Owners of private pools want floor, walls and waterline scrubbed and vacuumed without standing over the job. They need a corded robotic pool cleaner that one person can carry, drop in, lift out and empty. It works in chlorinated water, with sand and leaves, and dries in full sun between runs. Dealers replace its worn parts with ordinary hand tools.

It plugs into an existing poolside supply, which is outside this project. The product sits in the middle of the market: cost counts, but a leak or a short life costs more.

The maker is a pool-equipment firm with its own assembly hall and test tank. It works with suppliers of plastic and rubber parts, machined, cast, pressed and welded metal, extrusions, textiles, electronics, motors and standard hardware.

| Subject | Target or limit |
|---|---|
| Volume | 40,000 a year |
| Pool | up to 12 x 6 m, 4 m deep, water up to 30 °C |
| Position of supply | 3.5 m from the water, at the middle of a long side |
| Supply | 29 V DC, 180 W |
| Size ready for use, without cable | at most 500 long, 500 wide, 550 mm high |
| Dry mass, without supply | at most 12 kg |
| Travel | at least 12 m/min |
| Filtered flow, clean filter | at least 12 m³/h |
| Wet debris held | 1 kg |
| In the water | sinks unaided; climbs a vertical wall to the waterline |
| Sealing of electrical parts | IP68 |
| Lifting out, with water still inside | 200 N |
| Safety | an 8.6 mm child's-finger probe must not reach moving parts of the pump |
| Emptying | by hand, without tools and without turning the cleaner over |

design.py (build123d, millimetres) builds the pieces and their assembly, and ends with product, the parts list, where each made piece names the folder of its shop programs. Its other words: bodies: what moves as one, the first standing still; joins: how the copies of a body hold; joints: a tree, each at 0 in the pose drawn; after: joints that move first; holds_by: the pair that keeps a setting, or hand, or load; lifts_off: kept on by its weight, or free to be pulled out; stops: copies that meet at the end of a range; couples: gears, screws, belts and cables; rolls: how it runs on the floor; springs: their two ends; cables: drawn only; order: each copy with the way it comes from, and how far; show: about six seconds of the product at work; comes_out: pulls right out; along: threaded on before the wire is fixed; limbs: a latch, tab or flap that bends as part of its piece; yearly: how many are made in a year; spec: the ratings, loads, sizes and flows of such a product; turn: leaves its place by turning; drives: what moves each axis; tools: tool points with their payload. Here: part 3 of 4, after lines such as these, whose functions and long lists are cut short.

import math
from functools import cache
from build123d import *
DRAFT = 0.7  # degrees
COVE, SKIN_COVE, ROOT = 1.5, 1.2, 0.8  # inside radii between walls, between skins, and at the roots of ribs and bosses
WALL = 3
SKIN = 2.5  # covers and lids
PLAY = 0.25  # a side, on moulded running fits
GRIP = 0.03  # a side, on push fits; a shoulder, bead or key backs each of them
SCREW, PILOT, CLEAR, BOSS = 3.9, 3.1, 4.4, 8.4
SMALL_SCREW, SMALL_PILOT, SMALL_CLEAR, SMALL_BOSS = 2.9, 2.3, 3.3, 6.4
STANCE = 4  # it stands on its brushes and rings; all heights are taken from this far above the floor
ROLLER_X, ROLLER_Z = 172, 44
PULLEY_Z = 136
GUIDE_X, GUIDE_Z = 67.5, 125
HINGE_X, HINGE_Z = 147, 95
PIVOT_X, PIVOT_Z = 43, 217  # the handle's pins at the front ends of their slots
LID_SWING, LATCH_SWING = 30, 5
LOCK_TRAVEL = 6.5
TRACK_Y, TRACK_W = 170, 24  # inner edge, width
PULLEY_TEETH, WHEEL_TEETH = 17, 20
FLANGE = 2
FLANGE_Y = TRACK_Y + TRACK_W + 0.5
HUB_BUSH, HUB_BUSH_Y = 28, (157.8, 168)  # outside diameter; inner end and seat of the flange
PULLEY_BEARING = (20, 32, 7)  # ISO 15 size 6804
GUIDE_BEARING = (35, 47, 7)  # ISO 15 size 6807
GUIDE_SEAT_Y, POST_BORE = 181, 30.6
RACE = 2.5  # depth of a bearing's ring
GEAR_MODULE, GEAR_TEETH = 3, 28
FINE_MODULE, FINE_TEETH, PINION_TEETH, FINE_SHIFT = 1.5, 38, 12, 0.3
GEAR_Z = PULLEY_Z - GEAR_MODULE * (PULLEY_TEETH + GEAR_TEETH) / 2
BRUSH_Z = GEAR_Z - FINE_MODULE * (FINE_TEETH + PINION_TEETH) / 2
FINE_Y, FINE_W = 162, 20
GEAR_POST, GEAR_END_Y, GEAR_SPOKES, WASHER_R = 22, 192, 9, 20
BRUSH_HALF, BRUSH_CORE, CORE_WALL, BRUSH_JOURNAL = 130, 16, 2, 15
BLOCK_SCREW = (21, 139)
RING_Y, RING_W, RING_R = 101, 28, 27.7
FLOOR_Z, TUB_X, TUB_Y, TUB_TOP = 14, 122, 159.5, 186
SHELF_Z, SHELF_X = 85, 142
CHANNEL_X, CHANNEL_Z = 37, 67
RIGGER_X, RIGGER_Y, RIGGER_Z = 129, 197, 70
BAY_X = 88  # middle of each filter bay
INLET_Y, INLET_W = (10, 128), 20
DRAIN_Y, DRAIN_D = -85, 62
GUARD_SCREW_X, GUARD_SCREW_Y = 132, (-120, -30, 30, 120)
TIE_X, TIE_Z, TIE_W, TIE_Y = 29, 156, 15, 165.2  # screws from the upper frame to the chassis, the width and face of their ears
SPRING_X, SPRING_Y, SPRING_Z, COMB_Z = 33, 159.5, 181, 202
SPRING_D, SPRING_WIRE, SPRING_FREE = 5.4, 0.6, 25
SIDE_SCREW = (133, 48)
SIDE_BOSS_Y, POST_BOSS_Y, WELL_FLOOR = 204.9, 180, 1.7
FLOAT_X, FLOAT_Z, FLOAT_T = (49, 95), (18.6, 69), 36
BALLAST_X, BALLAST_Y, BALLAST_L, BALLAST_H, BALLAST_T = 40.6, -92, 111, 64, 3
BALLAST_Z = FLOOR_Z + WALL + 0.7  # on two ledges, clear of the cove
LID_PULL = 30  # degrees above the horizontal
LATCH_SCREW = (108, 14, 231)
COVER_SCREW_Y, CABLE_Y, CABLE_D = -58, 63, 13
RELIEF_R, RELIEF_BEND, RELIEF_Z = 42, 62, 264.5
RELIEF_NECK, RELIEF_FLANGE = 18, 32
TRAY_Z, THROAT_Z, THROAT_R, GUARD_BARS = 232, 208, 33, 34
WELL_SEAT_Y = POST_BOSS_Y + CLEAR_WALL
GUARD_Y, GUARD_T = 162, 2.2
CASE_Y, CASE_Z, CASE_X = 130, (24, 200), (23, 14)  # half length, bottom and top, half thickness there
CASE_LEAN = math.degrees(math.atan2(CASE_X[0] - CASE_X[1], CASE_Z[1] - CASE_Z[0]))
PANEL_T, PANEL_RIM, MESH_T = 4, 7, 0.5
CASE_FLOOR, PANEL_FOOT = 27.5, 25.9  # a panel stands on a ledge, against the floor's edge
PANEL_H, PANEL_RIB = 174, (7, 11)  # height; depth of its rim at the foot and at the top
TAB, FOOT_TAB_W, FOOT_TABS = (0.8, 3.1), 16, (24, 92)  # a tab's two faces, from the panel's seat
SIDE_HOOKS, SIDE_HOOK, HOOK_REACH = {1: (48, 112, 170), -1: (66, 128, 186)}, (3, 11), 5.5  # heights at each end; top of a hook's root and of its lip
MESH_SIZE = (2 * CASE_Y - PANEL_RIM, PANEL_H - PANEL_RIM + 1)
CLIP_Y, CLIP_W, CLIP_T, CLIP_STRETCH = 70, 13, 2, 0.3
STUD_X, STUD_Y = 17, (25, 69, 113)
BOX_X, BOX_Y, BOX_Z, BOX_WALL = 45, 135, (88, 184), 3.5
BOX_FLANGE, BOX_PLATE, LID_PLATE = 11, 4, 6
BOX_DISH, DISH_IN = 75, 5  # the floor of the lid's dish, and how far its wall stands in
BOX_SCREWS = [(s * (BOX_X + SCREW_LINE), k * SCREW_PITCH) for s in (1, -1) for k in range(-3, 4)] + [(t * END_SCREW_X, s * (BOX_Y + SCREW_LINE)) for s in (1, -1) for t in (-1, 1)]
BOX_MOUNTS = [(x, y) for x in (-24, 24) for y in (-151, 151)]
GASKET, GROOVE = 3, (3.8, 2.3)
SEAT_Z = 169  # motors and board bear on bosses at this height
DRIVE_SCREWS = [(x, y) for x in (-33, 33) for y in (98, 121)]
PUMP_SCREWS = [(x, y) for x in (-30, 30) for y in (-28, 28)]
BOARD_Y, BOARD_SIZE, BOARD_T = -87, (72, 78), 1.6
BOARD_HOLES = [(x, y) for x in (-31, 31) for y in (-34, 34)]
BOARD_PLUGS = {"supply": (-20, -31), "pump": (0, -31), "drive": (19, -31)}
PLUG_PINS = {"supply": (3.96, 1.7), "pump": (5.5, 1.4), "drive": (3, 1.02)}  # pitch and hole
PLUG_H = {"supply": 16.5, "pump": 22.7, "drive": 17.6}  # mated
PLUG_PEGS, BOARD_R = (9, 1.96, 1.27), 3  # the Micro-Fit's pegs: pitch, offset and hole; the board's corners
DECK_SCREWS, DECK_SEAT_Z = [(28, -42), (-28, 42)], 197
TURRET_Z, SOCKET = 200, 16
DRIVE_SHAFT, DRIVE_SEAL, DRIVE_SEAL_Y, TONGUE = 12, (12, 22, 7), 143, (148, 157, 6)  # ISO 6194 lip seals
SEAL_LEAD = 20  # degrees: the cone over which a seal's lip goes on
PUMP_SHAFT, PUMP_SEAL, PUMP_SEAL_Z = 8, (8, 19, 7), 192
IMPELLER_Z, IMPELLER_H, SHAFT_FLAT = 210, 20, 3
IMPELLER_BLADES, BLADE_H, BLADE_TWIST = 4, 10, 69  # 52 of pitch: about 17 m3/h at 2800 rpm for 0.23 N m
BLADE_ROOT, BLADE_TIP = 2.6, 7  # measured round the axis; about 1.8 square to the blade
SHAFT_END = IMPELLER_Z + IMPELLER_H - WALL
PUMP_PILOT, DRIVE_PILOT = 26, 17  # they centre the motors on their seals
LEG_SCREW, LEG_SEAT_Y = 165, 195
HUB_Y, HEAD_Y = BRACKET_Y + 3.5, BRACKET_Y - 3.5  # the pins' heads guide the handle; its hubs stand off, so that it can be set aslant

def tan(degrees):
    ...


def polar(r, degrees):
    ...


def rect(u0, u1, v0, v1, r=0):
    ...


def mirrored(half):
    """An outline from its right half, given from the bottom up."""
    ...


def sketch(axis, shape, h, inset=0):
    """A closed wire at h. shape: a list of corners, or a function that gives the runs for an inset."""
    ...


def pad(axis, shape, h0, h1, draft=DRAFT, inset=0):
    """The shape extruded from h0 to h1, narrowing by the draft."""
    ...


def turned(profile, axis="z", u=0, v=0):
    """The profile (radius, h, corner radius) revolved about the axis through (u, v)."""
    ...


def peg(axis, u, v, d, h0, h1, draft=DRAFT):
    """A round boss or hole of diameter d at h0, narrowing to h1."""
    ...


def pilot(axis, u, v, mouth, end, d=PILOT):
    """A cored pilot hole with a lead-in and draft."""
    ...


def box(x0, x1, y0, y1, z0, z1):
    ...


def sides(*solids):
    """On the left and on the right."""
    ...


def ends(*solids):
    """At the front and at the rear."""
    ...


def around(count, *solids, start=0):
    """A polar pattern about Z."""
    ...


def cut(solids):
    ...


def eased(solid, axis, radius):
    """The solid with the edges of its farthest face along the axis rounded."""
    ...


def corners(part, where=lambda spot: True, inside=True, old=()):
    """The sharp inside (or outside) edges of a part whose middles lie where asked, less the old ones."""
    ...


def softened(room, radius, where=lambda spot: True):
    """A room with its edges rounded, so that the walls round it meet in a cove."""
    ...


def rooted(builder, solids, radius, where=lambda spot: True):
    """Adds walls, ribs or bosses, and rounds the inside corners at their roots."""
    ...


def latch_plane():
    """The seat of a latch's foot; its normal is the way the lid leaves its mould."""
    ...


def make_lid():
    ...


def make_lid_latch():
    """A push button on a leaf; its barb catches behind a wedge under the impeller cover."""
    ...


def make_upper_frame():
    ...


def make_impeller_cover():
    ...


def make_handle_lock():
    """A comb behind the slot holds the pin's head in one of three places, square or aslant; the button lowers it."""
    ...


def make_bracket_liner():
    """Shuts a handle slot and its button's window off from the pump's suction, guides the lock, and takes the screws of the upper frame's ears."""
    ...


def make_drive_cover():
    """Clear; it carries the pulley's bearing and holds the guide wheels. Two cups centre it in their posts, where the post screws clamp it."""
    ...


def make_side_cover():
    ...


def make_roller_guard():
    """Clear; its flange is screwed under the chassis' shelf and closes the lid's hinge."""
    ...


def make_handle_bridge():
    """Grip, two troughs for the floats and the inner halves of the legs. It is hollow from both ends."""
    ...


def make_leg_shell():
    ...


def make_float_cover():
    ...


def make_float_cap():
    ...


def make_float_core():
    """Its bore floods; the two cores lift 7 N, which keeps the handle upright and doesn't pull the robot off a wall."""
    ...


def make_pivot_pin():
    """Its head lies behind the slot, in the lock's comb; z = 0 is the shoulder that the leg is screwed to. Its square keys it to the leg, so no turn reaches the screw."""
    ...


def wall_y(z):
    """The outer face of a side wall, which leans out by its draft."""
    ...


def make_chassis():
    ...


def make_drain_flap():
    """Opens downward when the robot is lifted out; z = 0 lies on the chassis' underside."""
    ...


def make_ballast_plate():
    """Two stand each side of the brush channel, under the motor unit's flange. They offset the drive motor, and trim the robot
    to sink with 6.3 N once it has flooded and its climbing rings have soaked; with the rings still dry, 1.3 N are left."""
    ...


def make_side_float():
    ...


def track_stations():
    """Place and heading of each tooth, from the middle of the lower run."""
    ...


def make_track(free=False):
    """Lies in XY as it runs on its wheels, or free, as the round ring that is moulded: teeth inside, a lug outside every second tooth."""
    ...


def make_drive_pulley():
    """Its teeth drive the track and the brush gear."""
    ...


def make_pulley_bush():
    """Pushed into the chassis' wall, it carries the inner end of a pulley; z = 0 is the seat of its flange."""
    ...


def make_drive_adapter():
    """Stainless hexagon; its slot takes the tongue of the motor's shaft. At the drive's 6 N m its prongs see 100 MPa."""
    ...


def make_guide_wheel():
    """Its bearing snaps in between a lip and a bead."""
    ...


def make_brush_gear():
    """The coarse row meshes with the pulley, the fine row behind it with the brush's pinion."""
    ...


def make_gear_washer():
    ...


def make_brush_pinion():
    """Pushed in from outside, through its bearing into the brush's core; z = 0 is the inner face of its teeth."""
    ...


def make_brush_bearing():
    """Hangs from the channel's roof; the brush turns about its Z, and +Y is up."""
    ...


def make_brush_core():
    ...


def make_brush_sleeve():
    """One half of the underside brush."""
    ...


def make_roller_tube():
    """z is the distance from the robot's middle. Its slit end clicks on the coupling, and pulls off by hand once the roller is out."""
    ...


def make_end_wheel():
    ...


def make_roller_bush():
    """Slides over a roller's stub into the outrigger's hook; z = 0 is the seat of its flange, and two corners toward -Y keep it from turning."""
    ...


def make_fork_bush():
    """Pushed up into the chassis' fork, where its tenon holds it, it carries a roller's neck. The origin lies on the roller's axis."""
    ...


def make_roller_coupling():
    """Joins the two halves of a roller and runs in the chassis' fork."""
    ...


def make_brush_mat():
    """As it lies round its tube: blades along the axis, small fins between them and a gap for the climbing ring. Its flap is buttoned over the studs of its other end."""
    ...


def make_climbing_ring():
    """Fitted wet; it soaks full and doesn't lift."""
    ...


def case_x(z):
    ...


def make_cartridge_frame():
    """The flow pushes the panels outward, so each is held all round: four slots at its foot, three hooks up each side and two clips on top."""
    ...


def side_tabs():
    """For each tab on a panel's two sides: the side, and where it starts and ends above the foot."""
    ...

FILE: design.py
def make_inlet_flap():
    """Lies on the cartridge's slot and lifts with the flow; z = 0 is its underside."""
    with BuildPart() as flap:
        add(pad("z", rect(-INLET_W / 2 - 4, STUD_X + 3.5, INLET_Y[0] - 4, INLET_Y[1] - 4, 2), 0, 1.2, 0))
        low = CASE_Z[0] - CASE_FLOOR
        add([turned([(0, 0), (1.55, 0), (1.55, low), (2.3, low), (2.3, low - 0.5), (1, low - 3), (0, low - 3)], "z", STUD_X, y) for y in STUD_Y])
    return flap.part


def make_filter_frame():
    """Lies flat, its foot at y = 0; the mesh is moulded into its underside."""
    half = CASE_Y - 0.5
    with BuildPart() as frame:
        add(pad("z", rect(-half, half, 0, PANEL_H, 2), 0, PANEL_T, 2))
        edge = rect(0.3 - half, half - 0.3, 0.3, PANEL_H - 0.3, 2)  # a rib all round stiffens the rim between its holds
        rim = pad("z", edge, PANEL_T - 1, PANEL_RIB[1], 1) - pad("z", edge, PANEL_RIB[1], PANEL_T - 1, 1, 2.3)
        add(rim & pad("x", [(0, 0), (PANEL_H, 0), (PANEL_H, PANEL_RIB[1]), (PANEL_H - 40, PANEL_RIB[0]), (0, PANEL_RIB[0])], -CASE_Y, CASE_Y, 0))
        u, v = half - PANEL_RIM, PANEL_H / 2 - PANEL_RIM
        slope, rib = v / u, 1.8
        lean = rib * math.hypot(1, slope)
        panes = [[(rib + (rib + lean) / slope - rib, rib), (u, rib), (u, v - lean)], [(rib, rib * slope + lean), (u - lean / slope, v), (rib, v)]]
        cut([pad("z", [(sx * a, PANEL_H / 2 + sy * b, 1) for a, b in pane], 0, PANEL_T, -2) for pane in panes for sx in (1, -1) for sy in (1, -1)])
        add(ends(*[pad("z", rect(y - FOOT_TAB_W / 2, y + FOOT_TAB_W / 2, -3.2, 1, 0.8), *TAB, 0) for y in FOOT_TABS]))
        add([pad("z", rect(*sorted((end * (half - 1), end * (CASE_Y + HOOK_REACH - 0.5))), low, high, 0.8), *TAB, 0) for end, low, high in side_tabs()])
        add(ends(peg("y", CLIP_Y, PANEL_T / 2, PANEL_T - 0.4, PANEL_H - 1, PANEL_H + 8, 0)))
        cut(make_filter_mesh())
    return frame.part


def make_filter_mesh():
    with BuildPart() as mesh:
        with BuildSketch():
            with Locations((0, PANEL_H / 2)):
                RectangleRounded(*MESH_SIZE, 2)
        extrude(amount=MESH_T)
    return mesh.part


def make_panel_clip():
    """A soft strap, stretched between the pegs of the two panels, which it draws onto their seats; a finger lifts each eye off."""
    eye = case_x(CASE_Z[1] + 1) + PANEL_T / 2 - 0.3 - CLIP_STRETCH
    with BuildPart() as clip:
        with BuildSketch():
            SlotOverall(2 * eye + 12, CLIP_W)
            with GridLocations(2 * eye, 1, 2, 1):
                SlotOverall(7, PANEL_T + 0.2, rotation=90, mode=Mode.SUBTRACT)
            Circle(SMALL_CLEAR / 2, mode=Mode.SUBTRACT)
        extrude(amount=CLIP_T)
    return clip.part


# ======================================================================== motor unit

BOX = rect(-BOX_X, BOX_X, -BOX_Y, BOX_Y, 12)


def box_body(inset=0):
    return eased(pad("z", BOX, BOX_Z[0], BOX_Z[1] - inset, 0.6, inset), Axis.Z, 5 - inset)


def seal_seat(seal, face, depth, way_in):
    """The profile of a lip seal's seat and the bore behind it. The seal's rubber coat is 0.3 over its named size, and the water presses it on the shoulder."""
    _, outer, width = seal
    return [(0, face), (outer / 2 + 0.6, face), (outer / 2 - GRIP, face - 0.6), (outer / 2 - GRIP, face - width), (way_in / 2, face - width), (way_in / 2, face - depth), (0, face - depth)]


def make_motor_tub():
    """Open below; both motors and the board hang from its roof."""
    low, high = BOX_Z
    with BuildPart() as tub_:
        add(box_body())
        rooted(tub_, pad("z", BOX, low, low + BOX_PLATE, DRAFT, -BOX_FLANGE), COVE)
        rooted(tub_, peg("z", 0, CABLE_Y, 36, high - 1, TURRET_Z, 1), COVE)
        rooted(tub_, peg("z", 0, 0, PUMP_SEAL[1] + 7, PUMP_SEAL_Z, high - 1, -DRAFT), COVE)
        rooted(tub_, peg("y", 0, PULLEY_Z, DRIVE_SEAL[1] + 7, DRIVE_SEAL_Y, BOX_Y - 2, -DRAFT), COVE)
        rooted(tub_, [peg("z", x, y, BOSS - 0.4, low + 16, low + 1, -DRAFT) for x, y in BOX_SCREWS], ROOT)
        rooted(tub_, [peg("z", x, y, BOSS, DECK_SEAT_Z, high - 1, -DRAFT) for x, y in DECK_SCREWS], ROOT)
        cut(box_body(BOX_WALL))
        cut([peg("z", 0, CABLE_Y, 29.4, high - BOX_WALL, TURRET_Z - BOX_WALL, 1), peg("z", 0, CABLE_Y, SOCKET + 0.3, TURRET_Z, high, 1)])
        cut([turned(seal_seat(PUMP_SEAL, PUMP_SEAL_Z, 12, PUMP_SHAFT + 2)), turned(seal_seat(DRIVE_SEAL, DRIVE_SEAL_Y, 13, DRIVE_PILOT + 0.2), "y", 0, PULLEY_Z)])
        cut([pilot("z", x, y, low, low + 16) for x, y in BOX_SCREWS] + [pilot("z", x, y, DECK_SEAT_Z, high) for x, y in DECK_SCREWS])
        roof, r = high - BOX_WALL, PUMP_PILOT / 2 + 0.1
        rooted(tub_, turned([(r - 0.05, roof + 1), (r + 0.02, SEAT_Z + 3.6), (r + 0.6, SEAT_Z + 3), (r + 2.3, SEAT_Z + 3), (r + 2.5, roof + 1)]), ROOT)
        add(turned([(THROAT_R - 0.3, high - 1), (THROAT_R + 2.2, high - 1), (THROAT_R + 2.1, high + 2), (THROAT_R + 1.6, high + 2.5), (THROAT_R - 0.2, high + 2.5)]))  # backs the bars round the throat
        rooted(tub_, [peg("z", x, y, BOSS, SEAT_Z, roof + 1, -DRAFT) for x, y in DRIVE_SCREWS + PUMP_SCREWS], ROOT)
        rooted(tub_, [peg("z", x, BOARD_Y + y, SMALL_BOSS, SEAT_Z, roof + 1, -DRAFT) for x, y in BOARD_HOLES], ROOT)
        cut([pilot("z", x, y, SEAT_Z, roof) for x, y in DRIVE_SCREWS + PUMP_SCREWS] + [pilot("z", x, BOARD_Y + y, SEAT_Z, roof, SMALL_PILOT) for x, y in BOARD_HOLES])
    return tub_.part


def make_motor_lid():
    """Its flange keeps a full wall under the gasket's groove, and is cored between the screws."""
    high = BOX_Z[0]
    low = high - LID_PLATE
    with BuildPart() as lid:
        add(pad("z", BOX, high, low, DRAFT, -BOX_FLANGE))
        add([pad("z", rect(x - 7, x + 7, y - 9 if y > 0 else y - 4.8, y + 4.8 if y > 0 else y + 9, 3), high, high - BOX_PLATE) for x, y in BOX_MOUNTS])
        add(pad("z", BOX, high, high + 2, 3, BOX_WALL + 0.3))  # spigot
        add(pad("z", BOX, low + 1, BOX_DISH - WALL, 3, DISH_IN))
        cut([pad("z", BOX, high + 2, low + WALL, 3, BOX_WALL + 2.3), pad("z", BOX, low + WALL, BOX_DISH, 3, DISH_IN + 2.9)])
        cut(pad("z", BOX, high, high - GROOVE[1], 0, (BOX_WALL - GROOVE[0]) / 2 - 0.6) - pad("z", BOX, high, high - GROOVE[1], 0, (BOX_WALL + GROOVE[0]) / 2 - 0.6))
        for z, radius in ((BOX_DISH, COVE), (low, COVE), (low + WALL, 1), (high - GROOVE[1], 0.5)):
            fillet(corners(lid.part, lambda p: abs(p.Z - z) < 0.01), radius)
        cut([peg("z", x, y, CLEAR, high, low, 0) for x, y in BOX_SCREWS + BOX_MOUNTS])
        pocket = pad("z", BOX, low, high - WALL, 2, SKIN - BOX_FLANGE) - pad("z", BOX, low, high - WALL, -2, -SKIN)
        cut(softened(pocket, SKIN_COVE, lambda p: p.Z > low + 1).cut(*[peg("z", x, y, BOSS + 1, low, high, -2) for x, y in BOX_SCREWS]))
    return lid.part


def make_box_gasket():
    """A round cord, squeezed by 23% in the lid's groove."""
    inset = BOX_WALL / 2 - 0.6
    with BuildPart() as gasket:
        with BuildSketch(Plane.XZ):
            with Locations((BOX_X - inset, 0)):
                Circle(GASKET / 2)
        sweep(path=sketch("z", BOX, 0, inset))
    return gasket.part


def blade():
    """A helical sheet from the hub to the throat."""
    corners = ((6, -BLADE_ROOT), (THROAT_R - 0.8, -BLADE_TIP), (THROAT_R - 0.8, BLADE_TIP), (6, BLADE_ROOT))
    foot = Face(sketch("z", [polar(r, math.degrees(width / 2 / r)) for r, width in corners], 0))
    sector = pad("z", [(0, 0), polar(2 * THROAT_R, 0), polar(2 * THROAT_R, -BLADE_TWIST)], -1, BLADE_H + 1, 0)  # leaves a land on each edge
    return (Solid.extrude_linear_with_rotation(foot, (0, 0, 0), (0, 0, BLADE_H), -BLADE_TWIST) & sector).solid()


def make_impeller():
    """Turns anticlockwise seen from above; its screw clamps the hub's floor on the shaft's end, and a flat drives it."""
    with BuildPart() as impeller:
        add(around(IMPELLER_BLADES, blade()))
        add(peg("z", 0, 0, PUMP_SHAFT + 6.6, 0, IMPELLER_H, 0.5))
        floor = IMPELLER_H - WALL
        cut(peg("z", 0, 0, PUMP_SHAFT + 0.02, floor, 0, -0.55) & pad("z", rect(-6, SHAFT_FLAT + 0.01, -6, 6), floor, 0, -0.55))
        cut(peg("z", 0, 0, CLEAR, floor, IMPELLER_H, 0))
    return impeller.part


def make_control_board():
    with BuildPart() as board:
        with BuildSketch():
            RectangleRounded(*BOARD_SIZE, BOARD_R)
            with Locations(BOARD_HOLES):
                Circle(1.6, mode=Mode.SUBTRACT)
            for name, (pitch, hole) in PLUG_PINS.items():
                with Locations(BOARD_PLUGS[name]), GridLocations(pitch, 1, 2, 1):
                    Circle(hole / 2, mode=Mode.SUBTRACT)
            pitch, offset, hole = PLUG_PEGS
            with Locations(BOARD_PLUGS["drive"]), Locations((0, offset)), GridLocations(pitch, 1, 2, 1):
                Circle(hole / 2, mode=Mode.SUBTRACT)
        extrude(amount=BOARD_T)
    return board.part


# ======================================================================== bought parts

GEARBOX_Y = BOX_Y - 6


def make_drive_motor():
    """Planetary gearbox with its foot, and the motor behind it."""
    with BuildPart() as motor:
        add(turned([(0, 40), (12, 40), (12, 43), (27, 43, 2), (27, 90), (25, 90), (25, GEARBOX_Y), (DRIVE_PILOT / 2, GEARBOX_Y), (DRIVE_PILOT / 2, GEARBOX_Y + 6),
                    (DRIVE_SHAFT / 2 + 0.05, GEARBOX_Y + 6), (DRIVE_SHAFT / 2 + 0.05, GEARBOX_Y - 20), (0, GEARBOX_Y - 20)], "y", 0, PULLEY_Z))
        add([pad("z", rect(-38, 38, 92, GEARBOX_Y - 2, 3), SEAT_Z - WALL, SEAT_Z, 0), box(-16, 16, 92, GEARBOX_Y - 2, PULLEY_Z + 15, SEAT_Z - 1)])
        cut([peg("z", x, y, CLEAR, SEAT_Z - WALL, SEAT_Z, 0) for x, y in DRIVE_SCREWS])
    return motor.part


def make_drive_shaft():
    """Its tongue is 2 under the seal's land, behind a cone, and has round roots; at 6 N m it sees 70 MPa of shear."""
    start, end, thickness = TONGUE
    r = DRIVE_SHAFT / 2
    with BuildPart() as shaft:
        add(turned([(0, GEARBOX_Y - 20), (r, GEARBOX_Y - 20), (r, start - 1.2 - 1 / tan(SEAL_LEAD)), (r - 1, start - 1.2), (r - 1, end - 0.5), (r - 1.5, end), (0, end)]))
        cut(sides(pad("x", rect(thickness / 2 - 0.04, 2 * r, start - 1, end + 2, 1), -r, r, 0)))
    return shaft.part


def make_pump_motor():
    with BuildPart() as motor:
        add(turned([(0, 79), (11, 79), (11, 83), (32, 83, 2), (32, SEAT_Z), (PUMP_PILOT / 2, SEAT_Z), (PUMP_PILOT / 2, SEAT_Z + 8), (0, SEAT_Z + 8)]))
        add(pad("z", rect(-35, 35, -33, 33, 5), SEAT_Z - WALL, SEAT_Z, 0))
        cut([peg("z", x, y, CLEAR, SEAT_Z - WALL, SEAT_Z, 0) for x, y in PUMP_SCREWS] + [peg("z", 0, 0, PUMP_SHAFT + 0.1, SEAT_Z - 30, SEAT_Z + 8, 0)])
    return motor.part


def make_pump_shaft():
    """A cone at its end and a ramp behind its flat lead the seal on."""
    end, r, flat = SHAFT_END, PUMP_SHAFT / 2, IMPELLER_Z - 0.5
    with BuildPart() as shaft:
        add(turned([(0, SEAT_Z - 30), (r, SEAT_Z - 30), (r, end - 0.75 / tan(SEAL_LEAD)), (r - 0.75, end), (2, end), (2, end - 10), (0, end - 10)]))
        cut(pad("y", [(SHAFT_FLAT, end), (SHAFT_FLAT, flat), (SHAFT_FLAT + 2, flat - 2 / tan(SEAL_LEAD)), (SHAFT_FLAT + 2, end)], -r, r, 0))
    return shaft.part


def make_lip_seal(shaft, outer, width):
    with BuildPart() as seal:
        add(turned([(shaft / 2, 0), (outer / 2, 0), (outer / 2, width), (outer / 2 - 1.5, width), (outer / 2 - 1.5, 2), (shaft / 2 + 2, 2), (shaft / 2 + 2, width - 1), (shaft / 2, width - 1)]))
    return seal.part


def make_bearing_ring(size, outer):
    bore, outside, width = size
    r = bore / 2 + RACE
    with BuildPart() as ring:
        add(turned([(r + 0.02, 0.6), (outside / 2 - RACE + 0.5, 0.6), (outside / 2 - RACE + 0.5, 0), (outside / 2, 0), (outside / 2, width),
                    (outside / 2 - RACE + 0.5, width), (outside / 2 - RACE + 0.5, width - 0.6), (r + 0.02, width - 0.6)]
                   if outer else rect(bore / 2, r, 0, width)))
    return ring.part


def make_screw(d, length, head, height, tip):
    """Pan head with a cross recess."""
    with BuildPart() as screw:
        add(turned([(0, -length), (d / 2 - tip[0], -length), (d / 2, tip[1] - length), (d / 2, 0), (head / 2, 0), (head / 2, height, height * 0.55), (0, height)]))
        cut(around(2, pad("y", mirrored([(d * 0.15, height * 0.3), (d * 0.52, height + 0.1)]), -d * 0.11, d * 0.11, 0)))
    return screw.part


def make_tapping_screw(d, length):
    return make_screw(d, length, round(1.9 * d, 1), round(0.8 * d, 1), (0.4 * d, 0.8 * d))


def make_lock_spring():
    with BuildPart() as spring:
        with BuildSketch():
            Circle(SPRING_D / 2)
            Circle(SPRING_D / 2 - SPRING_WIRE, mode=Mode.SUBTRACT)
        extrude(amount=COMB_Z - SPRING_Z)
    return spring.part


def make_socket():
    """Panel socket, M16 x 1.5; z = 0 is its sealing face."""
    with BuildPart() as socket:
        add(turned([(0, -14), (SOCKET / 2, -14), (SOCKET / 2, 0), (12, 0), (12, 3), (7.5, 3), (7.5, 14), (0, 14)]))
    return socket.part


def make_socket_nut():
    with BuildPart() as nut:
        with BuildSketch():
            RegularPolygon(10, 6, major_radius=False)
            Circle(SOCKET / 2, mode=Mode.SUBTRACT)
        extrude(amount=4)
    return nut.part


def make_cable_plug():
    with BuildPart() as plug:
        add(turned([(7.5, 4), (11, 4), (11, 19, 1), (8.3, 19), (8, 38), (CABLE_D / 2, 38), (CABLE_D / 2, 30), (0, 30), (0, 14), (7.5, 14)]))
    return plug.part


def relief_end():
    """Where the cable leaves its bend relief, and which way."""
    back, up = polar(RELIEF_R, RELIEF_BEND)
    return (0, CABLE_Y - RELIEF_R + back, RELIEF_Z + 5 + up), (0, -up / RELIEF_R, back / RELIEF_R)


def make_bend_relief():
    """Ribbed, and bent by the cable; z = 0 lies on the deck."""
    hinge = Axis((0, -RELIEF_R, 5), (1, 0, 0))
    with BuildPart() as relief:
        add(turned([(0, -6), (12, -6, 1), (12, -3.2), (RELIEF_NECK / 2, -3.2), (RELIEF_NECK / 2, 0), (RELIEF_FLANGE / 2, 0), (RELIEF_FLANGE / 2, 3, 1), (11, 3), (11, 5), (0, 5)]))
        bent = lambda r, angle: Solid.revolve(Face(Wire.make_circle(r, Plane.XY.offset(5))), angle, hinge)
        add(bent(8.3, RELIEF_BEND - 1))
        add([bent(11.4 - 0.25 * k, 6.5 if k < 4 else 18).rotate(hinge, 4 + 10 * k) for k in range(5)])
        cut([bent(CABLE_D / 2, RELIEF_BEND + 2), peg("z", 0, 0, CABLE_D, -6, 5, 0)])
        cut(ends(*[bent(12, 3).rotate(hinge, 10.75 + 10 * k) & box(3.5, 15, -60, 20, 0, 60) for k in range(4)]))  # slots between the ribs
    return relief.part


def make_board_plug():
    """JST VH, two poles: header and keyed plug, mated."""
    with BuildPart() as plug:
        add([box(-3.95, 3.95, -4.2, 4.2, 0, PLUG_H["supply"]), box(-2, 2, 4.2, 6, 5, 14)])
    return plug.part


def make_pump_plug():
    """Molex Mini-Fit Jr, two poles: header and latching plug, mated."""
    with BuildPart() as plug:
        add([box(-5, 4.6, -2.7, 2.7, 0, PLUG_H["pump"]), box(4.6, 7.6, -1.7, 1.7, 7, 20)])
    return plug.part


def make_drive_plug():
    """Molex Micro-Fit 3.0, two poles in one row: header and latching plug, mated."""
    with BuildPart() as plug:
        add([box(-4.83, 4.83, -1.9, 2.47, 0, 9.9), box(-3.43, 3.43, -1.9, 2, 9.9, PLUG_H["drive"]), box(-1.7, 1.7, -4.4, -1.9, 5, 16)])
    return plug.part


def make_desiccant():
    with BuildPart() as packet:
        add(eased(pad("z", rect(-25, 25, -32, 32, 6), 0, 14, 0), Axis.Z, 5))
    return packet.part


# ======================================================================== assembly


def axle(x, z, side, angle=0, y=TRACK_Y):
    """A wheel's place: its Z points outward, its X at angle above the way of travel."""
    along, up = polar(1, angle)
    return Location(Plane((x, side * y, z), x_dir=(along, 0, up), z_dir=(0, side, 0)))


def facing(spot, way):
    return Location(Plane(spot, z_dir=way))


def wheel_phase(x):
    """Turns an end wheel so that a gap lies at a tooth of the track."""
    u, v, _ = max(track_stations(), key=lambda s: s[0] * x)
    return math.degrees(math.atan2(v - ROLLER_Z, u - x)) + 180 / WHEEL_TEETH


SIDES = (1, -1)  # cable side first
HALVES = [Rot(0, 0, 0), Rot(0, 0, 180)]  # front and rear, or cable side and other side
HANDLE = Pos(PIVOT_X, 0, PIVOT_Z)
ROLLERS = [(x, side) for x in (ROLLER_X, -ROLLER_X) for side in SIDES]
GUIDES = [(x, side) for side in SIDES for x in (GUIDE_X, -GUIDE_X)]
BAYS = [half * Pos(BAY_X, 0, 0) for half in HALVES]
PULLEY_PHASE = 90 + 180 / PULLEY_TEETH
GEAR_PHASE = 90 + 180 / GEAR_TEETH
PINION_PHASE = 90 - (GEAR_PHASE - 90) * FINE_TEETH / PINION_TEETH + 180 / PINION_TEETH
PANELS = [bay * half * Location(Plane((case_x(PANEL_FOOT), 0, PANEL_FOOT), x_dir=(0, 1, 0), z_dir=(1, 0, tan(CASE_LEAN)))) for bay in BAYS for half in HALVES]
BOARD = Pos(0, BOARD_Y, SEAT_Z) * Rot(180, 0, 0)
UP, DOWN = (0, 0, 1), (0, 0, -1)

if __name__ == "__main__":
    lid, latch, lock, guard = make_lid(), make_lid_latch(), make_handle_lock(), make_roller_guard()
    drive_cover, side_cover, drain, side_float = make_drive_cover(), make_side_cover(), make_drain_flap(), make_side_float()
    shell, float_cover, float_cap, float_core, pin = make_leg_shell(), make_float_cover(), make_float_cap(), make_float_core(), make_pivot_pin()
    track, pulley, guide, gear, washer = make_track(), make_drive_pulley(), make_guide_wheel(), make_brush_gear(), make_gear_washer()
    pinion, block, sleeve = make_brush_pinion(), make_brush_bearing(), make_brush_sleeve()
    tube, wheel, coupling, mat, ring = make_roller_tube(), make_end_wheel(), make_roller_coupling(), make_brush_mat(), make_climbing_ring()
    case, flap, panel, mesh, clip = make_cartridge_frame(), make_inlet_flap(), make_filter_frame(), make_filter_mesh(), make_panel_clip()
    pulley_rings = [make_bearing_ring(PULLEY_BEARING, outer) for outer in (True, False)]
    guide_rings = [make_bearing_ring(GUIDE_BEARING, outer) for outer in (True, False)]
    liner, roller_bush, fork_bush, pulley_bush = make_bracket_liner(), make_roller_bush(), make_fork_bush(), make_pulley_bush()
    screw, short_screw, long_screw, longest_screw, small_screw = (make_tapping_screw(*size) for size in ((SCREW, 13), (SCREW, 9.5), (SCREW, 16), (SCREW, 19), (SMALL_SCREW, 9.5)))
    spring, ballast = make_lock_spring(), make_ballast_plate()
    bearing_y = FLANGE_Y + FLANGE - PULLEY_BEARING[2]

    assembly = Compound(children=[
        Location() * make_chassis(),  # Chassis-1
        Location() * make_upper_frame(),  # Upper frame-1
        Location() * make_impeller_cover(),  # Impeller cover-1
        *[half * lid for half in HALVES],  # Lid
        *[half * latch for half in HALVES],  # Lid latch
        *[half * guard for half in HALVES],  # Roller guard
        *[half * drive_cover for half in HALVES],  # Drive cover
        *[half * side_cover for half in HALVES],  # Side cover
        *[half * lock for half in HALVES],  # Handle lock
        *[half * liner for half in HALVES],  # Bracket liner
        *[half * Pos(x, SPRING_Y, SPRING_Z) * spring for half in HALVES for x in (SPRING_X, -SPRING_X)],  # Lock spring
        *[half * Pos(BAY_X, DRAIN_Y, FLOOR_Z) * drain for half in HALVES],  # Drain flap
        *[half * Pos(x, wall_y(FLOAT_Z[1]) + FLOAT_T, 0) * Rot(90, 0, 0) * side_float for half in HALVES for x in (0, -sum(FLOAT_X))],  # Side float
        *[Pos(s * (BALLAST_X + k * BALLAST_T), BALLAST_Y, BALLAST_Z + BALLAST_H / 2) * Rot(0, s * 90, 0) * ballast for k in (0, 1) for s in SIDES],  # Ballast plate
        HANDLE * make_handle_bridge(),  # Handle bridge-1
        *[HANDLE * half * shell for half in HALVES],  # Leg shell
        *[HANDLE * half * float_cover for half in HALVES],  # Float cover
        *[HANDLE * half * float_cap for half in HALVES],  # Float cap
        *[HANDLE * half * float_core for half in HALVES],  # Float core
        *[axle(PIVOT_X, PIVOT_Z, side, y=HUB_Y) * pin for side in SIDES],  # Pivot pin
        *[half * Pos(0, TRACK_Y + TRACK_W, 0) * Rot(90, 0, 0) * track for half in HALVES],  # Track
        *[axle(0, PULLEY_Z, side, PULLEY_PHASE) * pulley for side in SIDES],  # Drive pulley
        *[axle(0, PULLEY_Z, side, y=HUB_BUSH_Y[1]) * pulley_bush for side in SIDES],  # Pulley bush
        *[axle(0, PULLEY_Z, side, y=bearing_y) * pulley_rings[0] for side in SIDES],  # Pulley bearing outer
        *[axle(0, PULLEY_Z, side, y=bearing_y) * pulley_rings[1] for side in SIDES],  # Pulley bearing inner
        axle(0, PULLEY_Z, 1, PULLEY_PHASE, TONGUE[0]) * make_drive_adapter(),  # Drive adapter-1
        *[axle(x, GUIDE_Z, side) * guide for x, side in GUIDES],  # Guide wheel
        *[axle(x, GUIDE_Z, side, y=GUIDE_SEAT_Y) * guide_rings[0] for x, side in GUIDES],  # Guide bearing outer
        *[axle(x, GUIDE_Z, side, y=GUIDE_SEAT_Y) * guide_rings[1] for x, side in GUIDES],  # Guide bearing inner
        *[axle(0, GEAR_Z, side, GEAR_PHASE) * gear for side in SIDES],  # Brush gear
        *[axle(0, GEAR_Z, side, y=GEAR_END_Y + PLAY) * washer for side in SIDES],  # Gear washer
        *[axle(0, BRUSH_Z, side, PINION_PHASE, FINE_Y) * pinion for side in SIDES],  # Brush pinion
        *[half * Pos(0, -BRUSH_HALF - 0.5, BRUSH_Z) * Rot(90, 0, 0) * block for half in HALVES],  # Brush bearing
        axle(0, BRUSH_Z, 1, PINION_PHASE, 0) * make_brush_core(),  # Brush core-1
        *[axle(0, BRUSH_Z, side, PINION_PHASE, 0.25) * sleeve for side in SIDES],  # Brush sleeve
        *[axle(x, ROLLER_Z, 1, wheel_phase(x), 0) * coupling for x in (ROLLER_X, -ROLLER_X)],  # Roller coupling
        *[axle(x, ROLLER_Z, side, wheel_phase(x), 0) * tube for x, side in ROLLERS],  # Roller tube
        *[axle(x, ROLLER_Z, side, wheel_phase(x)) * wheel for x, side in ROLLERS],  # End wheel
        *[axle(x, ROLLER_Z, side, 90 + 90 * side, RIGGER_Y + WALL + 0.3) * roller_bush for x, side in ROLLERS],  # Roller bush
        *[half * Pos(ROLLER_X, 0, ROLLER_Z) * fork_bush for half in HALVES],  # Fork bush
        *[axle(x, ROLLER_Z, side, wheel_phase(x), 0) * mat for x, side in ROLLERS],  # Brush mat
        *[axle(x, ROLLER_Z, side, 0, RING_Y) * ring for x, side in ROLLERS],  # Climbing ring
        *[bay * case for bay in BAYS],  # Cartridge frame
        *[bay * Pos(0, 0, CASE_FLOOR) * flap for bay in BAYS],  # Inlet flap
        *[place * panel for place in PANELS],  # Filter frame
        *[place * mesh for place in PANELS],  # Filter mesh
        *[bay * Pos(0, side * CLIP_Y, CASE_Z[1]) * clip for bay in BAYS for side in SIDES],  # Panel clip
        Location() * make_motor_tub(),  # Motor tub-1
        Location() * make_motor_lid(),  # Motor lid-1
        Pos(0, 0, BOX_Z[0] - GROOVE[1] / 2) * make_box_gasket(),  # Box gasket-1
        Location() * make_drive_motor(),  # Drive motor-1
        axle(0, PULLEY_Z, 1, PULLEY_PHASE, 0) * make_drive_shaft(),  # Drive shaft-1
        axle(0, PULLEY_Z, 1, y=DRIVE_SEAL_Y - DRIVE_SEAL[2]) * make_lip_seal(*DRIVE_SEAL),  # Drive seal-1
        Location() * make_pump_motor(),  # Pump motor-1
        Location() * make_pump_shaft(),  # Pump shaft-1
        Pos(0, 0, PUMP_SEAL_Z - PUMP_SEAL[2]) * make_lip_seal(*PUMP_SEAL),  # Pump seal-1
        Pos(0, 0, IMPELLER_Z) * make_impeller(),  # Impeller-1
        Pos(0, 0, IMPELLER_Z + IMPELLER_H) * make_screw(4, 10, 8, 3.1, (0.4, 0.4)),  # Impeller screw-1
        BOARD * make_control_board(),  # Control board-1
        BOARD * Pos(*BOARD_PLUGS["supply"], BOARD_T) * make_board_plug(),  # Board plug-1
        BOARD * Pos(*BOARD_PLUGS["pump"], BOARD_T) * make_pump_plug(),  # Pump plug-1
        BOARD * Pos(*BOARD_PLUGS["drive"], BOARD_T) * make_drive_plug(),  # Drive plug-1
        Pos(0, CABLE_Y, TURRET_Z) * make_socket(),  # Cable socket-1
        Pos(0, CABLE_Y, TURRET_Z - BOX_WALL - 4) * make_socket_nut(),  # Socket nut-1
        Pos(0, CABLE_Y, TURRET_Z) * make_cable_plug(),  # Cable plug-1
        Pos(0, CABLE_Y, RELIEF_Z) * make_bend_relief(),  # Bend relief-1
        Pos(0, 80, BOX_DISH) * make_desiccant(),  # Desiccant-1
        *[facing((x, y, BOX_Z[0] - LID_PLATE), DOWN) * longest_screw for x, y in BOX_SCREWS],  # Box screw
        *[facing((x, y, SEAT_Z - WALL), DOWN) * screw for x, y in DRIVE_SCREWS + PUMP_SCREWS],  # Motor screw
        *[facing((x, BOARD_Y + y, SEAT_Z - BOARD_T), DOWN) * small_screw for x, y in BOARD_HOLES],  # Board screw
        *[facing((x, y, BOX_Z[0]), UP) * long_screw for x, y in BOX_MOUNTS],  # Mount screw
        *[facing((x, y, DECK_SEAT_Z + SKIN), UP) * screw for x, y in DECK_SCREWS],  # Deck screw
        *[axle(x, TIE_Z, side, y=TIE_Y) * longest_screw for side in SIDES for x in (TIE_X, -TIE_X)],  # Frame screw
        facing((0, COVER_SCREW_Y, 247 + SKIN), UP) * screw,  # Cover screw-1
        *[facing((x, -side * BLOCK_SCREW[1], CHANNEL_Z - WALL), DOWN) * screw for side in SIDES for x in (BLOCK_SCREW[0], -BLOCK_SCREW[0])],  # Bearing screw

        *[half * facing((GUARD_SCREW_X, y, SHELF_Z - GUARD_T), DOWN) * screw for half in HALVES for y in GUARD_SCREW_Y],  # Guard screw
        *[axle(x, SIDE_SCREW[1], side, y=SIDE_BOSS_Y + WELL_FLOOR) * short_screw for side in SIDES for x in (SIDE_SCREW[0], -SIDE_SCREW[0])],  # Side screw
        *[axle(x, GUIDE_Z, side, y=WELL_SEAT_Y + WELL_FLOOR) * long_screw for x, side in GUIDES],  # Post screw
        *[axle(PIVOT_X, PIVOT_Z, side, y=HUB_Y + WALL + SKIN) * long_screw for side in SIDES],  # Pivot screw
        *[axle(PIVOT_X, PIVOT_Z + LEG_SCREW, side, y=LEG_SEAT_Y + SKIN) * screw for side in SIDES],  # Leg screw
        *[half * latch_plane().location * facing((y, 0, -SKIN), DOWN) * small_screw for half in HALVES for y in (LATCH_SCREW[1], -LATCH_SCREW[1])],  # Latch screw
        *[bay * Pos(0, side * CLIP_Y, CASE_Z[1] + CLIP_T) * small_screw for bay in BAYS for side in SIDES],  # Clip screw
    ])
    assembly.move(Pos(0, 0, STANCE))

# ======================================================================== product

GREY, BLUE, CREAM, WHITE, BLACK = "#77878d plastic", "#5c90de plastic", "#e9e5d2 plastic", "#f1f0ea plastic", "black plastic"
MADE = {
    "Chassis": ("ABS", CREAM), "Upper frame": ("ASA", GREY), "Impeller cover": ("ASA", GREY), "Lid": ("ASA", BLUE), "Lid latch": ("acetal (POM)", "#93a0a4 plastic"),
    "Roller guard": ("PC", "clear"), "Drive cover": ("PC", "clear"), "Side cover": ("ASA", GREY), "Handle lock": ("ASA", GREY), "Bracket liner": ("PP-GF30", BLACK),
    "Drain flap": ("rubber EPDM", "black rubber"), "Side float": ("foam", WHITE), "Ballast plate": ("stainless steel 316", "stainless steel"),
    "Handle bridge": ("ASA", GREY), "Leg shell": ("ASA", GREY), "Float cover": ("ASA", BLUE), "Float cap": ("ASA", BLUE), "Float core": ("foam", WHITE), "Pivot pin": ("PP-GF30", GREY),
    "Track": ("TPU", "#b0a980 plastic"), "Drive pulley": ("acetal (POM)", WHITE), "Drive adapter": ("stainless steel 316", "stainless steel"), "Guide wheel": ("acetal (POM)", WHITE),
    "Pulley bush": ("HDPE", WHITE), "Roller bush": ("HDPE", CREAM), "Fork bush": ("HDPE", CREAM),
    "Brush gear": ("acetal (POM)", CREAM), "Gear washer": ("acetal (POM)", WHITE), "Brush pinion": ("acetal (POM)", WHITE), "Brush bearing": ("PBT-GF30", WHITE),
    "Brush core": ("PVC", WHITE), "Brush sleeve": ("TPE", "#c4c2bb plastic"),
    "Roller coupling": ("acetal (POM)", WHITE), "Roller tube": ("ABS", "#ece9df plastic"), "End wheel": ("acetal (POM)", WHITE),
    "Brush mat": ("TPE", "#b3b1ac plastic"), "Climbing ring": ("foam", "#6c696d plastic"),
    "Cartridge frame": ("ABS", CREAM), "Inlet flap": ("rubber EPDM", "black rubber"), "Filter frame": ("PP-GF30", BLACK),
    "Filter mesh": ("fabric", "#dcdde0 plastic"), "Panel clip": ("TPU", WHITE),
    "Motor tub": ("PP-GF30", BLACK), "Motor lid": ("PP-GF30", BLACK), "Box gasket": ("rubber NBR", "black rubber"), "Impeller": ("PP-GF30", BLACK),
    "Control board": ("FR4", "green plastic"), "Lock spring": ("stainless steel 316", "stainless steel"),
}
GEARMOTOR = "geared drive motor 24 V DC 20 W, 60:1, 3 N m at 58 rpm, 1.6 A, stainless shaft 12, thermal cut-out"
PUMP_MOTOR = "pump motor 24 V DC 73 W, 0.25 N m at 2800 rpm, 3.8 A, ball bearings, stainless shaft 8, thermal cut-out"
PULLEY_RACE, GUIDE_RACE = (f"polymer ball bearing {b} x {d} x {w}, POM rings, glass balls" for b, d, w in (PULLEY_BEARING, GUIDE_BEARING))
SOCKET_SET = "IP68 panel socket M16, 2 poles, 10 A, with seal and nut"
STAINLESS = {"finish": "stainless steel", "material": "stainless steel 316"}
SCREWS = {"Box screw": (SCREW, 19), "Frame screw": (SCREW, 19), "Motor screw": (SCREW, 13), "Board screw": (SMALL_SCREW, 9.5), "Mount screw": (SCREW, 16), "Deck screw": (SCREW, 13), "Cover screw": (SCREW, 13),
          "Bearing screw": (SCREW, 13), "Guard screw": (SCREW, 13), "Side screw": (SCREW, 9.5), "Post screw": (SCREW, 16), "Pivot screw": (SCREW, 16), "Leg screw": (SCREW, 13),
          "Latch screw": (SMALL_SCREW, 9.5), "Clip screw": (SMALL_SCREW, 9.5)}
COLLAR_THREAD = {"d": 15, "pitch": 1, "from": [0, 0, 4], "to": [0, 0, 14]}
BOUGHT = {
    **{name: {"bought": f"TAPPING {d}x{length}", **STAINLESS} for name, (d, length) in SCREWS.items()},
    "Impeller screw": {"bought": "ISO7045 M4x10", **STAINLESS},  # with a locking patch on its thread
    "Drive motor": {"bought": GEARMOTOR, "finish": "black paint", "grams": 1000},
    "Drive shaft": {"bought": GEARMOTOR, "grams": 38, **STAINLESS},
    "Pump motor": {"bought": PUMP_MOTOR, "finish": "black paint", "grams": 1250},
    "Pump shaft": {"bought": PUMP_MOTOR, "grams": 32, **STAINLESS, "threads": [{"male": False, "d": 4, "pitch": 0.7, "from": [0, 0, SHAFT_END], "to": [0, 0, SHAFT_END - 10]}]},
    "Drive seal": {"bought": "twin-lip shaft seal 12 x 22 x 7, NBR, stainless spring", "material": "rubber NBR", "finish": "black rubber", "grams": 4},
    "Pump seal": {"bought": "twin-lip shaft seal 8 x 19 x 7, NBR, stainless spring", "material": "rubber NBR", "finish": "black rubber", "grams": 3},
    "Pulley bearing outer": {"bought": PULLEY_RACE, "material": "acetal (POM)", "finish": "#3c4044 plastic", "grams": 4},
    "Pulley bearing inner": {"bought": PULLEY_RACE, "material": "acetal (POM)", "finish": WHITE, "grams": 2},
    "Guide bearing outer": {"bought": GUIDE_RACE, "material": "acetal (POM)", "finish": WHITE, "grams": 6},
    "Guide bearing inner": {"bought": GUIDE_RACE, "material": "acetal (POM)", "finish": WHITE, "grams": 3},
    "Board plug": {"bought": "JST VH header with keyed plug, 2 poles, 10 A", "material": "PA6", "finish": WHITE, "grams": 2},
    "Pump plug": {"bought": "Molex Mini-Fit Jr header 5566 with latching plug, 2 poles, 9 A", "material": "PA6", "finish": WHITE, "grams": 2},
    "Drive plug": {"bought": "Molex Micro-Fit 3.0 header 43650 with latching plug, 2 poles, 5 A", "material": "PA6", "finish": BLACK, "grams": 1},
    "Cable socket": {"bought": SOCKET_SET, "material": "PA6", "finish": BLACK, "grams": 10, "threads": [{"male": True, "d": SOCKET, "pitch": 1.5, "from": [0, 0, 0], "to": [0, 0, -14]},
        {"male": True, **COLLAR_THREAD}]},
    "Socket nut": {"bought": "lock nut M16 x 1.5, polyamide", "material": "PA6", "finish": BLACK, "grams": 1, "threads": [{"male": False, "d": SOCKET, "pitch": 1.5, "from": [0, 0, 0], "to": [0, 0, 4]}]},
    "Cable plug": {"bought": "IP68 keyed plug with screw collar and cable grip for 300 N, 2 poles, 10 A, on 18 m of floating cable 2 x 1.5 mm2", "material": "PA6", "finish": BLACK, "grams": 14, "threads": [{"male": False, **COLLAR_THREAD}]},
    "Bend relief": {"bought": "ribbed bend relief grommet for 13 mm cable", "material": "TPE", "finish": "black rubber", "grams": 14},
    "Desiccant": {"bought": "silica gel packet 30 g", "finish": "#c79a5b paint", "grams": 30},
}


def copies(name, *numbers):
    return [f"{name}-{k}" for k in numbers]


def upto(name, count):
    return copies(name, *range(1, count + 1))


def pair(name, k):
    """The two copies that belong to the k-th roller, lid or cartridge."""
    return copies(name, 2 * k - 1, 2 * k)


def put(names, way=None, travel=30, **more):
    return {"put": [names] if isinstance(names, str) else names, **({"from": list(way), "travel": travel} if way else {}), **more}


def lifted(spot):
    return [spot[0], spot[1], spot[2] + STANCE]


def group(name, *steps):
    return {"group": name, "steps": list(steps)}


def hinge(name, at, axis=(0, 1, 0), **more):
    return {"name": name, "type": "hinge", "on": "chassis", "moves": name, "at": lifted(at), "axis": list(axis), **more}


def lead(*stations, finish):
    return {"d": 2, "finish": finish, "through": [["chassis", lifted(spot), list(way)] for spot, way in stations]}


def plug_end(name, across):
    """Where a lead enters its plug, so far from the middle."""
    x, y = BOARD_PLUGS[name]
    return (x + across, BOARD_Y - y, SEAT_Z - BOARD_T - PLUG_H[name]), UP


BOTH = list(enumerate(SIDES, 1))  # copy number and sign: front and rear, or cable side and other side
END_NAME, SIDE_NAME = {1: "front", 2: "rear"}, {1: "drive", 2: "idle"}
PLUGS = ["Board plug-1", "Pump plug-1", "Drive plug-1"]
POLES = ((-2, "red rubber"), (2, "black rubber"))
CASE_WAY = (-tan(CASE_LEAN), 0, 1)
LID_WAY = polar(1, LID_PULL)

product = {
    "name": "Robotic pool cleaner",
    "yearly": 40000,
    "pieces": {**{name: {"folder": name.lower().replace(" ", "_"), "material": material, "finish": finish} for name, (material, finish) in MADE.items()}, **BOUGHT},
    "bodies": {
        "chassis": ["Chassis-1"],
        "drive pulley": ["Drive pulley-1", "Pulley bearing outer-1", "Drive adapter-1", "Drive shaft-1"],
        "idle pulley": ["Drive pulley-2", "Pulley bearing outer-2"],
        **{f"guide wheel {k}": [f"Guide wheel-{k}", f"Guide bearing outer-{k}"] for k in range(1, 5)},
        **{f"{SIDE_NAME[k]} side gear": [f"Brush gear-{k}"] for k, _ in BOTH},
        "underside brush": ["Brush core-1", *upto("Brush sleeve", 2), *upto("Brush pinion", 2)],
        **{f"{END_NAME[k]} roller": [f"Roller coupling-{k}", *(c for name in ("Roller tube", "End wheel", "Brush mat", "Climbing ring") for c in pair(name, k))] for k, _ in BOTH},
        "impeller": ["Impeller-1", "Pump shaft-1", "Impeller screw-1"],
        "handle": ["Handle bridge-1", *(c for name in ("Leg shell", "Float cover", "Float cap", "Float core", "Pivot pin", "Pivot screw", "Leg screw") for c in upto(name, 2))],
        **{f"handle lock {k}": [f"Handle lock-{k}"] for k, _ in BOTH},
        **{f"{END_NAME[k]} lid": [f"Lid-{k}", f"Lid latch-{k}", *pair("Latch screw", k)] for k, _ in BOTH},
        **{f"{END_NAME[k]} cartridge": [f"Cartridge frame-{k}", f"Inlet flap-{k}", *(c
            for name in ("Filter frame", "Filter mesh", "Panel clip", "Clip screw") for c in pair(name, k))] for k, _ in BOTH},
    },
    "joins": [
        ["Upper frame-1", "Chassis-1", "snap"], ["Bend relief-1", "Upper frame-1", "snap"], ["Desiccant-1", "Motor lid-1", "rests"],
        ["Drive seal-1", "Motor tub-1", "press"], ["Pump seal-1", "Motor tub-1", "press"],
        *[[plug, "Control board-1", "solder"] for plug in PLUGS],  # the header is soldered, its plug pulls off
        *[[flap, "Chassis-1", "snap"] for flap in upto("Drain flap", 2)], *[[bush, "Chassis-1", "press"] for bush in upto("Pulley bush", 2) + upto("Fork bush", 2)],
        *[[f"{a}-{k}", f"{b}-{k}", how] for k in (1, 2) for a, b, how in (("Inlet flap", "Cartridge frame", "snap"), ("Pulley bearing outer", "Drive pulley", "press"))],
        *[[f"{name}-{k}", "Brush core-1", "press"] for k in (1, 2) for name in ("Brush pinion", "Brush sleeve")],  # the square drives; the side gears keep the pinions in
        # end wheels and mats are keyed to their tubes, and shut in along them; mats are buttoned on tight, rings stretched on
        *[[f"{a}-{k}", f"{b}-{k}", how] for k in range(1, 5) for a, b, how in (("Guide bearing outer", "Guide wheel", "snap"),
            ("End wheel", "Roller tube", "press"), ("Brush mat", "Roller tube", "press"),
                                                                              ("Climbing ring", "Brush mat", "press"), ("Filter frame", "Filter mesh", "overmould"))],
        *[[tube, f"Roller coupling-{k}", "snap"] for k in (1, 2) for tube in pair("Roller tube", k)],
    ],
    "joints": [
        *[hinge(f"{SIDE_NAME[k]} pulley", (0, s * (TRACK_Y + TRACK_W / 2), PULLEY_Z)) for k, s in BOTH],
        *[hinge(f"guide wheel {k}", (x, s * (TRACK_Y + TRACK_W / 2), GUIDE_Z)) for k, (x, s) in enumerate(GUIDES, 1)],
        *[hinge(f"{SIDE_NAME[k]} side gear", (0, s * (TRACK_Y + TRACK_W / 2), GEAR_Z)) for k, s in BOTH],
        hinge("underside brush", (0, 0, BRUSH_Z)),
        *[hinge(f"{END_NAME[k]} roller", (s * ROLLER_X, 0, ROLLER_Z)) for k, s in BOTH],
        hinge("impeller", (0, 0, IMPELLER_Z), UP),
        *[{"name": f"handle lock {k}", "type": "slide", "on": "chassis", "moves": f"handle lock {k}", "at": lifted((0, s * SPRING_Y, PIVOT_Z)),
           "axis": list(DOWN), "range": [0, LOCK_TRAVEL]} for k, s in BOTH],
        # The handle swings without its buttons: in the water its floats stand it upright, in air it falls onto a lid.
        # Each button frees one pin, which the hand slides at the leg's foot. With the pins at opposite ends
        # the handle stands 14.5 degrees aslant and its legs spring 3.5 apart each. Here both pins slide as one
        {"name": "handle", "type": "turn-slide", "on": "chassis", "moves": "handle", "at": lifted((PIVOT_X, 0, PIVOT_Z)), "axis": [1, 0, 0], "about": [0, 1, 0],
         "range": {"slide": [-2 * PIVOT_X, 0], "turn": [-72, 100]}, "after": {"handle lock 1": LOCK_TRAVEL, "handle lock 2": LOCK_TRAVEL}, "holds_by": "load"},
        *[hinge(f"{END_NAME[k]} lid", (s * HINGE_X, 0, HINGE_Z), (0, s, 0), range=[0, LID_SWING],
                after={f"{END_NAME[k]} latch": LATCH_SWING}, holds_by=[f"Lid latch-{k}", "Impeller cover-1"]) for k, s in BOTH],
        *[{"name": f"{END_NAME[k]} cartridge", "type": "slide", "on": "chassis", "moves": f"{END_NAME[k]} cartridge", "at": lifted((s * BAY_X, 0, CASE_Z[0])), "axis": list(UP), "range": [0, 150],
           "after": {f"{END_NAME[k]} latch": LATCH_SWING, f"{END_NAME[k]} lid": LID_SWING}, "comes_out": True, "lifts_off": True} for k, s in BOTH],
    ],
    "limbs": [{"name": f"{END_NAME[k]} latch", "of": f"Lid latch-{k}", "box": [[30, -35, 238], [96, 35, 260]],
               "at": lifted((s * 96, 0, 240)), "axis": [0, -s, 0], "range": [0, LATCH_SWING]} for k, s in BOTH],
    "stops": [
        *[{"joint": f"handle lock {k}", "at": at, "between": [f"Handle lock-{k}", other]} for k, _ in BOTH for at, other in ((0, "Upper frame-1"), (LOCK_TRAVEL, "Chassis-1"))],
        *[{"joint": f"{END_NAME[k]} lid", "at": LID_SWING, "between": [f"Lid-{k}", f"Roller guard-{k}"]} for k, _ in BOTH],
    ],
    "couples": [
        *[{"follows": f"{END_NAME[k]} roller", "drive": "drive pulley", "between": [pair("End wheel", k)[0], "Drive pulley-1"], "belt": "Track-1"} for k, _ in BOTH],
        {"follows": "idle pulley", "drive": "front roller", "between": ["Drive pulley-2", "End wheel-2"], "belt": "Track-2"},
        # the guide wheels are smooth, and roll on the tracks' lugs
        *[{"follows": f"guide wheel {g}", "drive": f"{END_NAME[end]} roller", "between": [f"Guide wheel-{g}", pair("End wheel", end)[k - 1]], "belt": f"Track-{k}", "crossed": True}
          for k, _ in BOTH for end, g in ((1, 2 * k - 1), (2, 2 * k))],
        *[{"follows": f"{SIDE_NAME[k]} side gear", "drive": f"{SIDE_NAME[k]} pulley", "ratio": -PULLEY_TEETH / GEAR_TEETH, "between": [f"Brush gear-{k}", f"Drive pulley-{k}"]} for k, _ in BOTH],
        {"follows": "underside brush", "drive": "drive side gear", "ratio": -FINE_TEETH / PINION_TEETH, "between": ["Brush pinion-1", "Brush gear-1"]},
    ],
    "rolls": {"along": [1, 0, 0], "wheels": [[f"{END_NAME[k]} roller", *pair("Climbing ring", k)] for k, _ in BOTH], "driven_by": "front roller"},
    "drives": [
        {"joint": "drive pulley", "by": ["Drive motor-1", "Drive shaft-1"], "rated": 3, "peak": 6, "speed": 348},  # rollers 49 rpm and 14.9 m/min, underside brush 112 rpm
        {"joint": "impeller", "by": ["Pump motor-1", "Pump shaft-1"], "rated": 0.25, "peak": 0.5, "speed": 16800},
    ],
    "tools": [{"on": f"Cartridge frame-{k}", "at": lifted((s * BAY_X, 0, 60)), "payload_kg": 0.5} for k, s in BOTH],
    "springs": [{"copy": f"Lock spring-{2 * k - 1 + i}", "from": ["chassis", lifted((s * x, s * SPRING_Y, SPRING_Z))], "to": [f"handle lock {k}", lifted((s * x, s * SPRING_Y, COMB_Z))]}
                for k, s in BOTH for i, x in enumerate((SPRING_X, -SPRING_X))],
    # Rails: 29 V DC, 6 A from the poolside supply (a cabinet of its own, whose switch stops everything and which shuts down on a short), by the floating cable and the sealed socket
    # to J1 and the 6.3 A fuse F1; 5 V, 35 mA from U1 for the controller U2, the amplifier U5, the thermistor TH1 and the two-axis tilt sensor U4, which finds slopes and walls, nose up or tail up.
    # Pump motor, 3.8 A: switch Q1 with shunt R6 and its amplifier U5, leads from J2. Drive motor, 1.6 A and 3.2 A at the limit: bridge U3 with shunt R9, leads from J3. Both are pulsed down to 24 V,
    # and draw 4.5 A from the rail; their peaks come at standstill, in pulses short enough to stay under that.
    # There is no brake and no encoder. R6 tells a jammed or dry pump, R9 a stalled drive, which U2 reverses and then stops; it rests both motors when TH1 finds the box over 70 C.
    "cables": [
        {"d": CABLE_D, "finish": "#2f6ba3 rubber", "through": [["chassis", lifted(spot), list(way)] for spot, way in (
            ((0, CABLE_Y, TURRET_Z + 30), UP), ((0, CABLE_Y, RELIEF_Z + 5), UP), relief_end(), ((-30, -22, 304), (-0.4, -1, -0.3)), ((-62, -120, 265), (-0.35, -1, -0.55)),
            ((-122, -221, 180), (-1, -0.9, -0.8)), ((-262, -286, 103), (-1, -0.33, -0.5)), ((-480, -420, CABLE_D / 2 - STANCE), (-1, -0.7, 0)))]},
        *[lead(((d, CABLE_Y, TURRET_Z - 14), DOWN), ((-22, 52 - d, 169), (-1, -0.7, -0.5)), ((-36.5, 20, 152 + d), (0, -1, -0.2)), ((-36.5, -22, 138 + d), (0.1, -1, -0.2)),
               plug_end("supply", d), finish=finish) for d, finish in POLES],
        *[lead(((d, -32, 105), (0, -1, 0)), plug_end("pump", d), finish=finish) for d, finish in POLES],
        *[lead(((21, 43, 128 + d), (0, -1, 0)), ((36.5, 5, 126 + d), (0, -1, 0)), ((34, -25, 126 + d), (-0.3, -1, 0)),
               plug_end("drive", -0.75 * d), finish=finish) for d, finish in POLES],
    ],
    "order": [
        put("Chassis-1"), put(upto("Drain flap", 2), DOWN, 15), *[put(pair("Ballast plate", k), UP, 180) for k, _ in BOTH],
        put(upto("Brush bearing", 2), DOWN, 60), put(upto("Bearing screw", 4), DOWN, 60),
        group("brush", put("Brush core-1"), *[put(f"Brush sleeve-{k}", (0, s, 0), 135) for k, s in BOTH]), put("@brush", DOWN, 60),
        *[put(f"Brush pinion-{k}", (0, s, 0), 90) for k, s in BOTH],
        group("board", put("Control board-1"), put(PLUGS, DOWN, 10)),
        group("box lid", put("Motor lid-1"), put("Box gasket-1", UP, 10), put("Desiccant-1", UP, 25)),
        group("motor unit", put("Motor tub-1"), put("Cable socket-1", UP, 20), put("Socket nut-1", DOWN, 120),
              put(["Drive motor-1", "Drive shaft-1"], path=[[0, -28, 0], [0, 0, -90]]), put(upto("Motor screw", 4), DOWN, 100),
              put(["Pump motor-1", "Pump shaft-1"], DOWN, 145), put(copies("Motor screw", 5, 6, 7, 8), DOWN, 100),
              put("Drive seal-1", (0, 1, 0), 25), put("Pump seal-1", UP, 45),  # from outside, over a fitting sleeve, once the shafts are centred
              put("@board", DOWN, 90), put(upto("Board screw", 4), DOWN, 100), put("@box lid", DOWN, 25), put(upto("Box screw", len(BOX_SCREWS)), DOWN, 20),
              put("Impeller-1", UP, 25), put("Impeller screw-1", UP, 15)),
        put("@motor unit", UP, 135), put(upto("Mount screw", 4), UP, 130),
        *[step for k, s in BOTH for step in (
            *[group(f"panel {p}", put(f"Filter mesh-{p}"), put(f"Filter frame-{p}", (s * t, 0, 0), 10)) for p, t in ((2 * k - 1, 1), (2 * k, -1))],
            group(f"cartridge {k}", put(f"Cartridge frame-{k}"), put(f"Inlet flap-{k}", path=[[0, 0, 8], [s * 60, 0, 0]]),
                  *[put(f"@panel {p}", path=[[s * t * CASE_WAY[0] * 9, 0, 9], [s * t * 20, 0, 0]]) for p, t in ((2 * k - 1, 1), (2 * k, -1))],
                  put(pair("Panel clip", k), UP, 15), put(pair("Clip screw", k), UP, 15)),
            put(f"@cartridge {k}", UP, 250))],
        put(upto("Bracket liner", 2), UP, 60), put(upto("Lock spring", 4), UP, 15),
        # the handle goes on the loose frame, where a gripper backs each pin from inside while its screw is driven
        group("frame", put("Upper frame-1"), *[put(f"Handle lock-{k}", path=[[0, 0, -LOCK_TRAVEL], [0, -10 * s, 0], [0, 0, -180]]) for k, s in BOTH],
              put("Handle bridge-1", UP, 90), *[step for k, s in BOTH for step in (
                  put(f"Pivot pin-{k}", path=[[0, -32 * s, 0], [0, 0, -150]]),
                  group(f"float {k}", put(f"Float cover-{k}"), put(f"Float core-{k}", (0, s, 0), 110), put(f"Float cap-{k}", (0, s, 0), 45)), put(f"@float {k}", (0, s, 0), 150),
                  put(f"Leg shell-{k}", (0, s, 0), 40), put([f"Pivot screw-{k}", f"Leg screw-{k}"], (0, s, 0), 55))]),
        put("@frame", UP, 190), *[put(pair("Frame screw", k), (0, s, 0), 50) for k, s in BOTH], put(upto("Deck screw", 2), UP, 80),
        put("Cable plug-1", path=[[0, 0, 32], [0, -28, 0], [0, 0, 35]]), put("Bend relief-1", path=[[0, -28, 0], [0, 0, 20]]),
        *[step for k, s in BOTH for step in (
            group(f"lid {k}", put(f"Lid-{k}"), put(f"Lid latch-{k}", path=[[-s * LID_WAY[0], 0, -LID_WAY[1]], [0, 0, -12], [-s * 90, 0, 0]]),
                  put(pair("Latch screw", k), (-s * LID_WAY[0], 0, -LID_WAY[1]), 30)),
            put(f"@lid {k}", (s, 0, 0), 170), put(f"Roller guard-{k}", (s, 0, 0), 90), put(copies("Guard screw", *range(4 * k - 3, 4 * k + 1)), DOWN, 80))],
        put("Impeller cover-1", UP, 45), put("Cover screw-1", UP, 35),
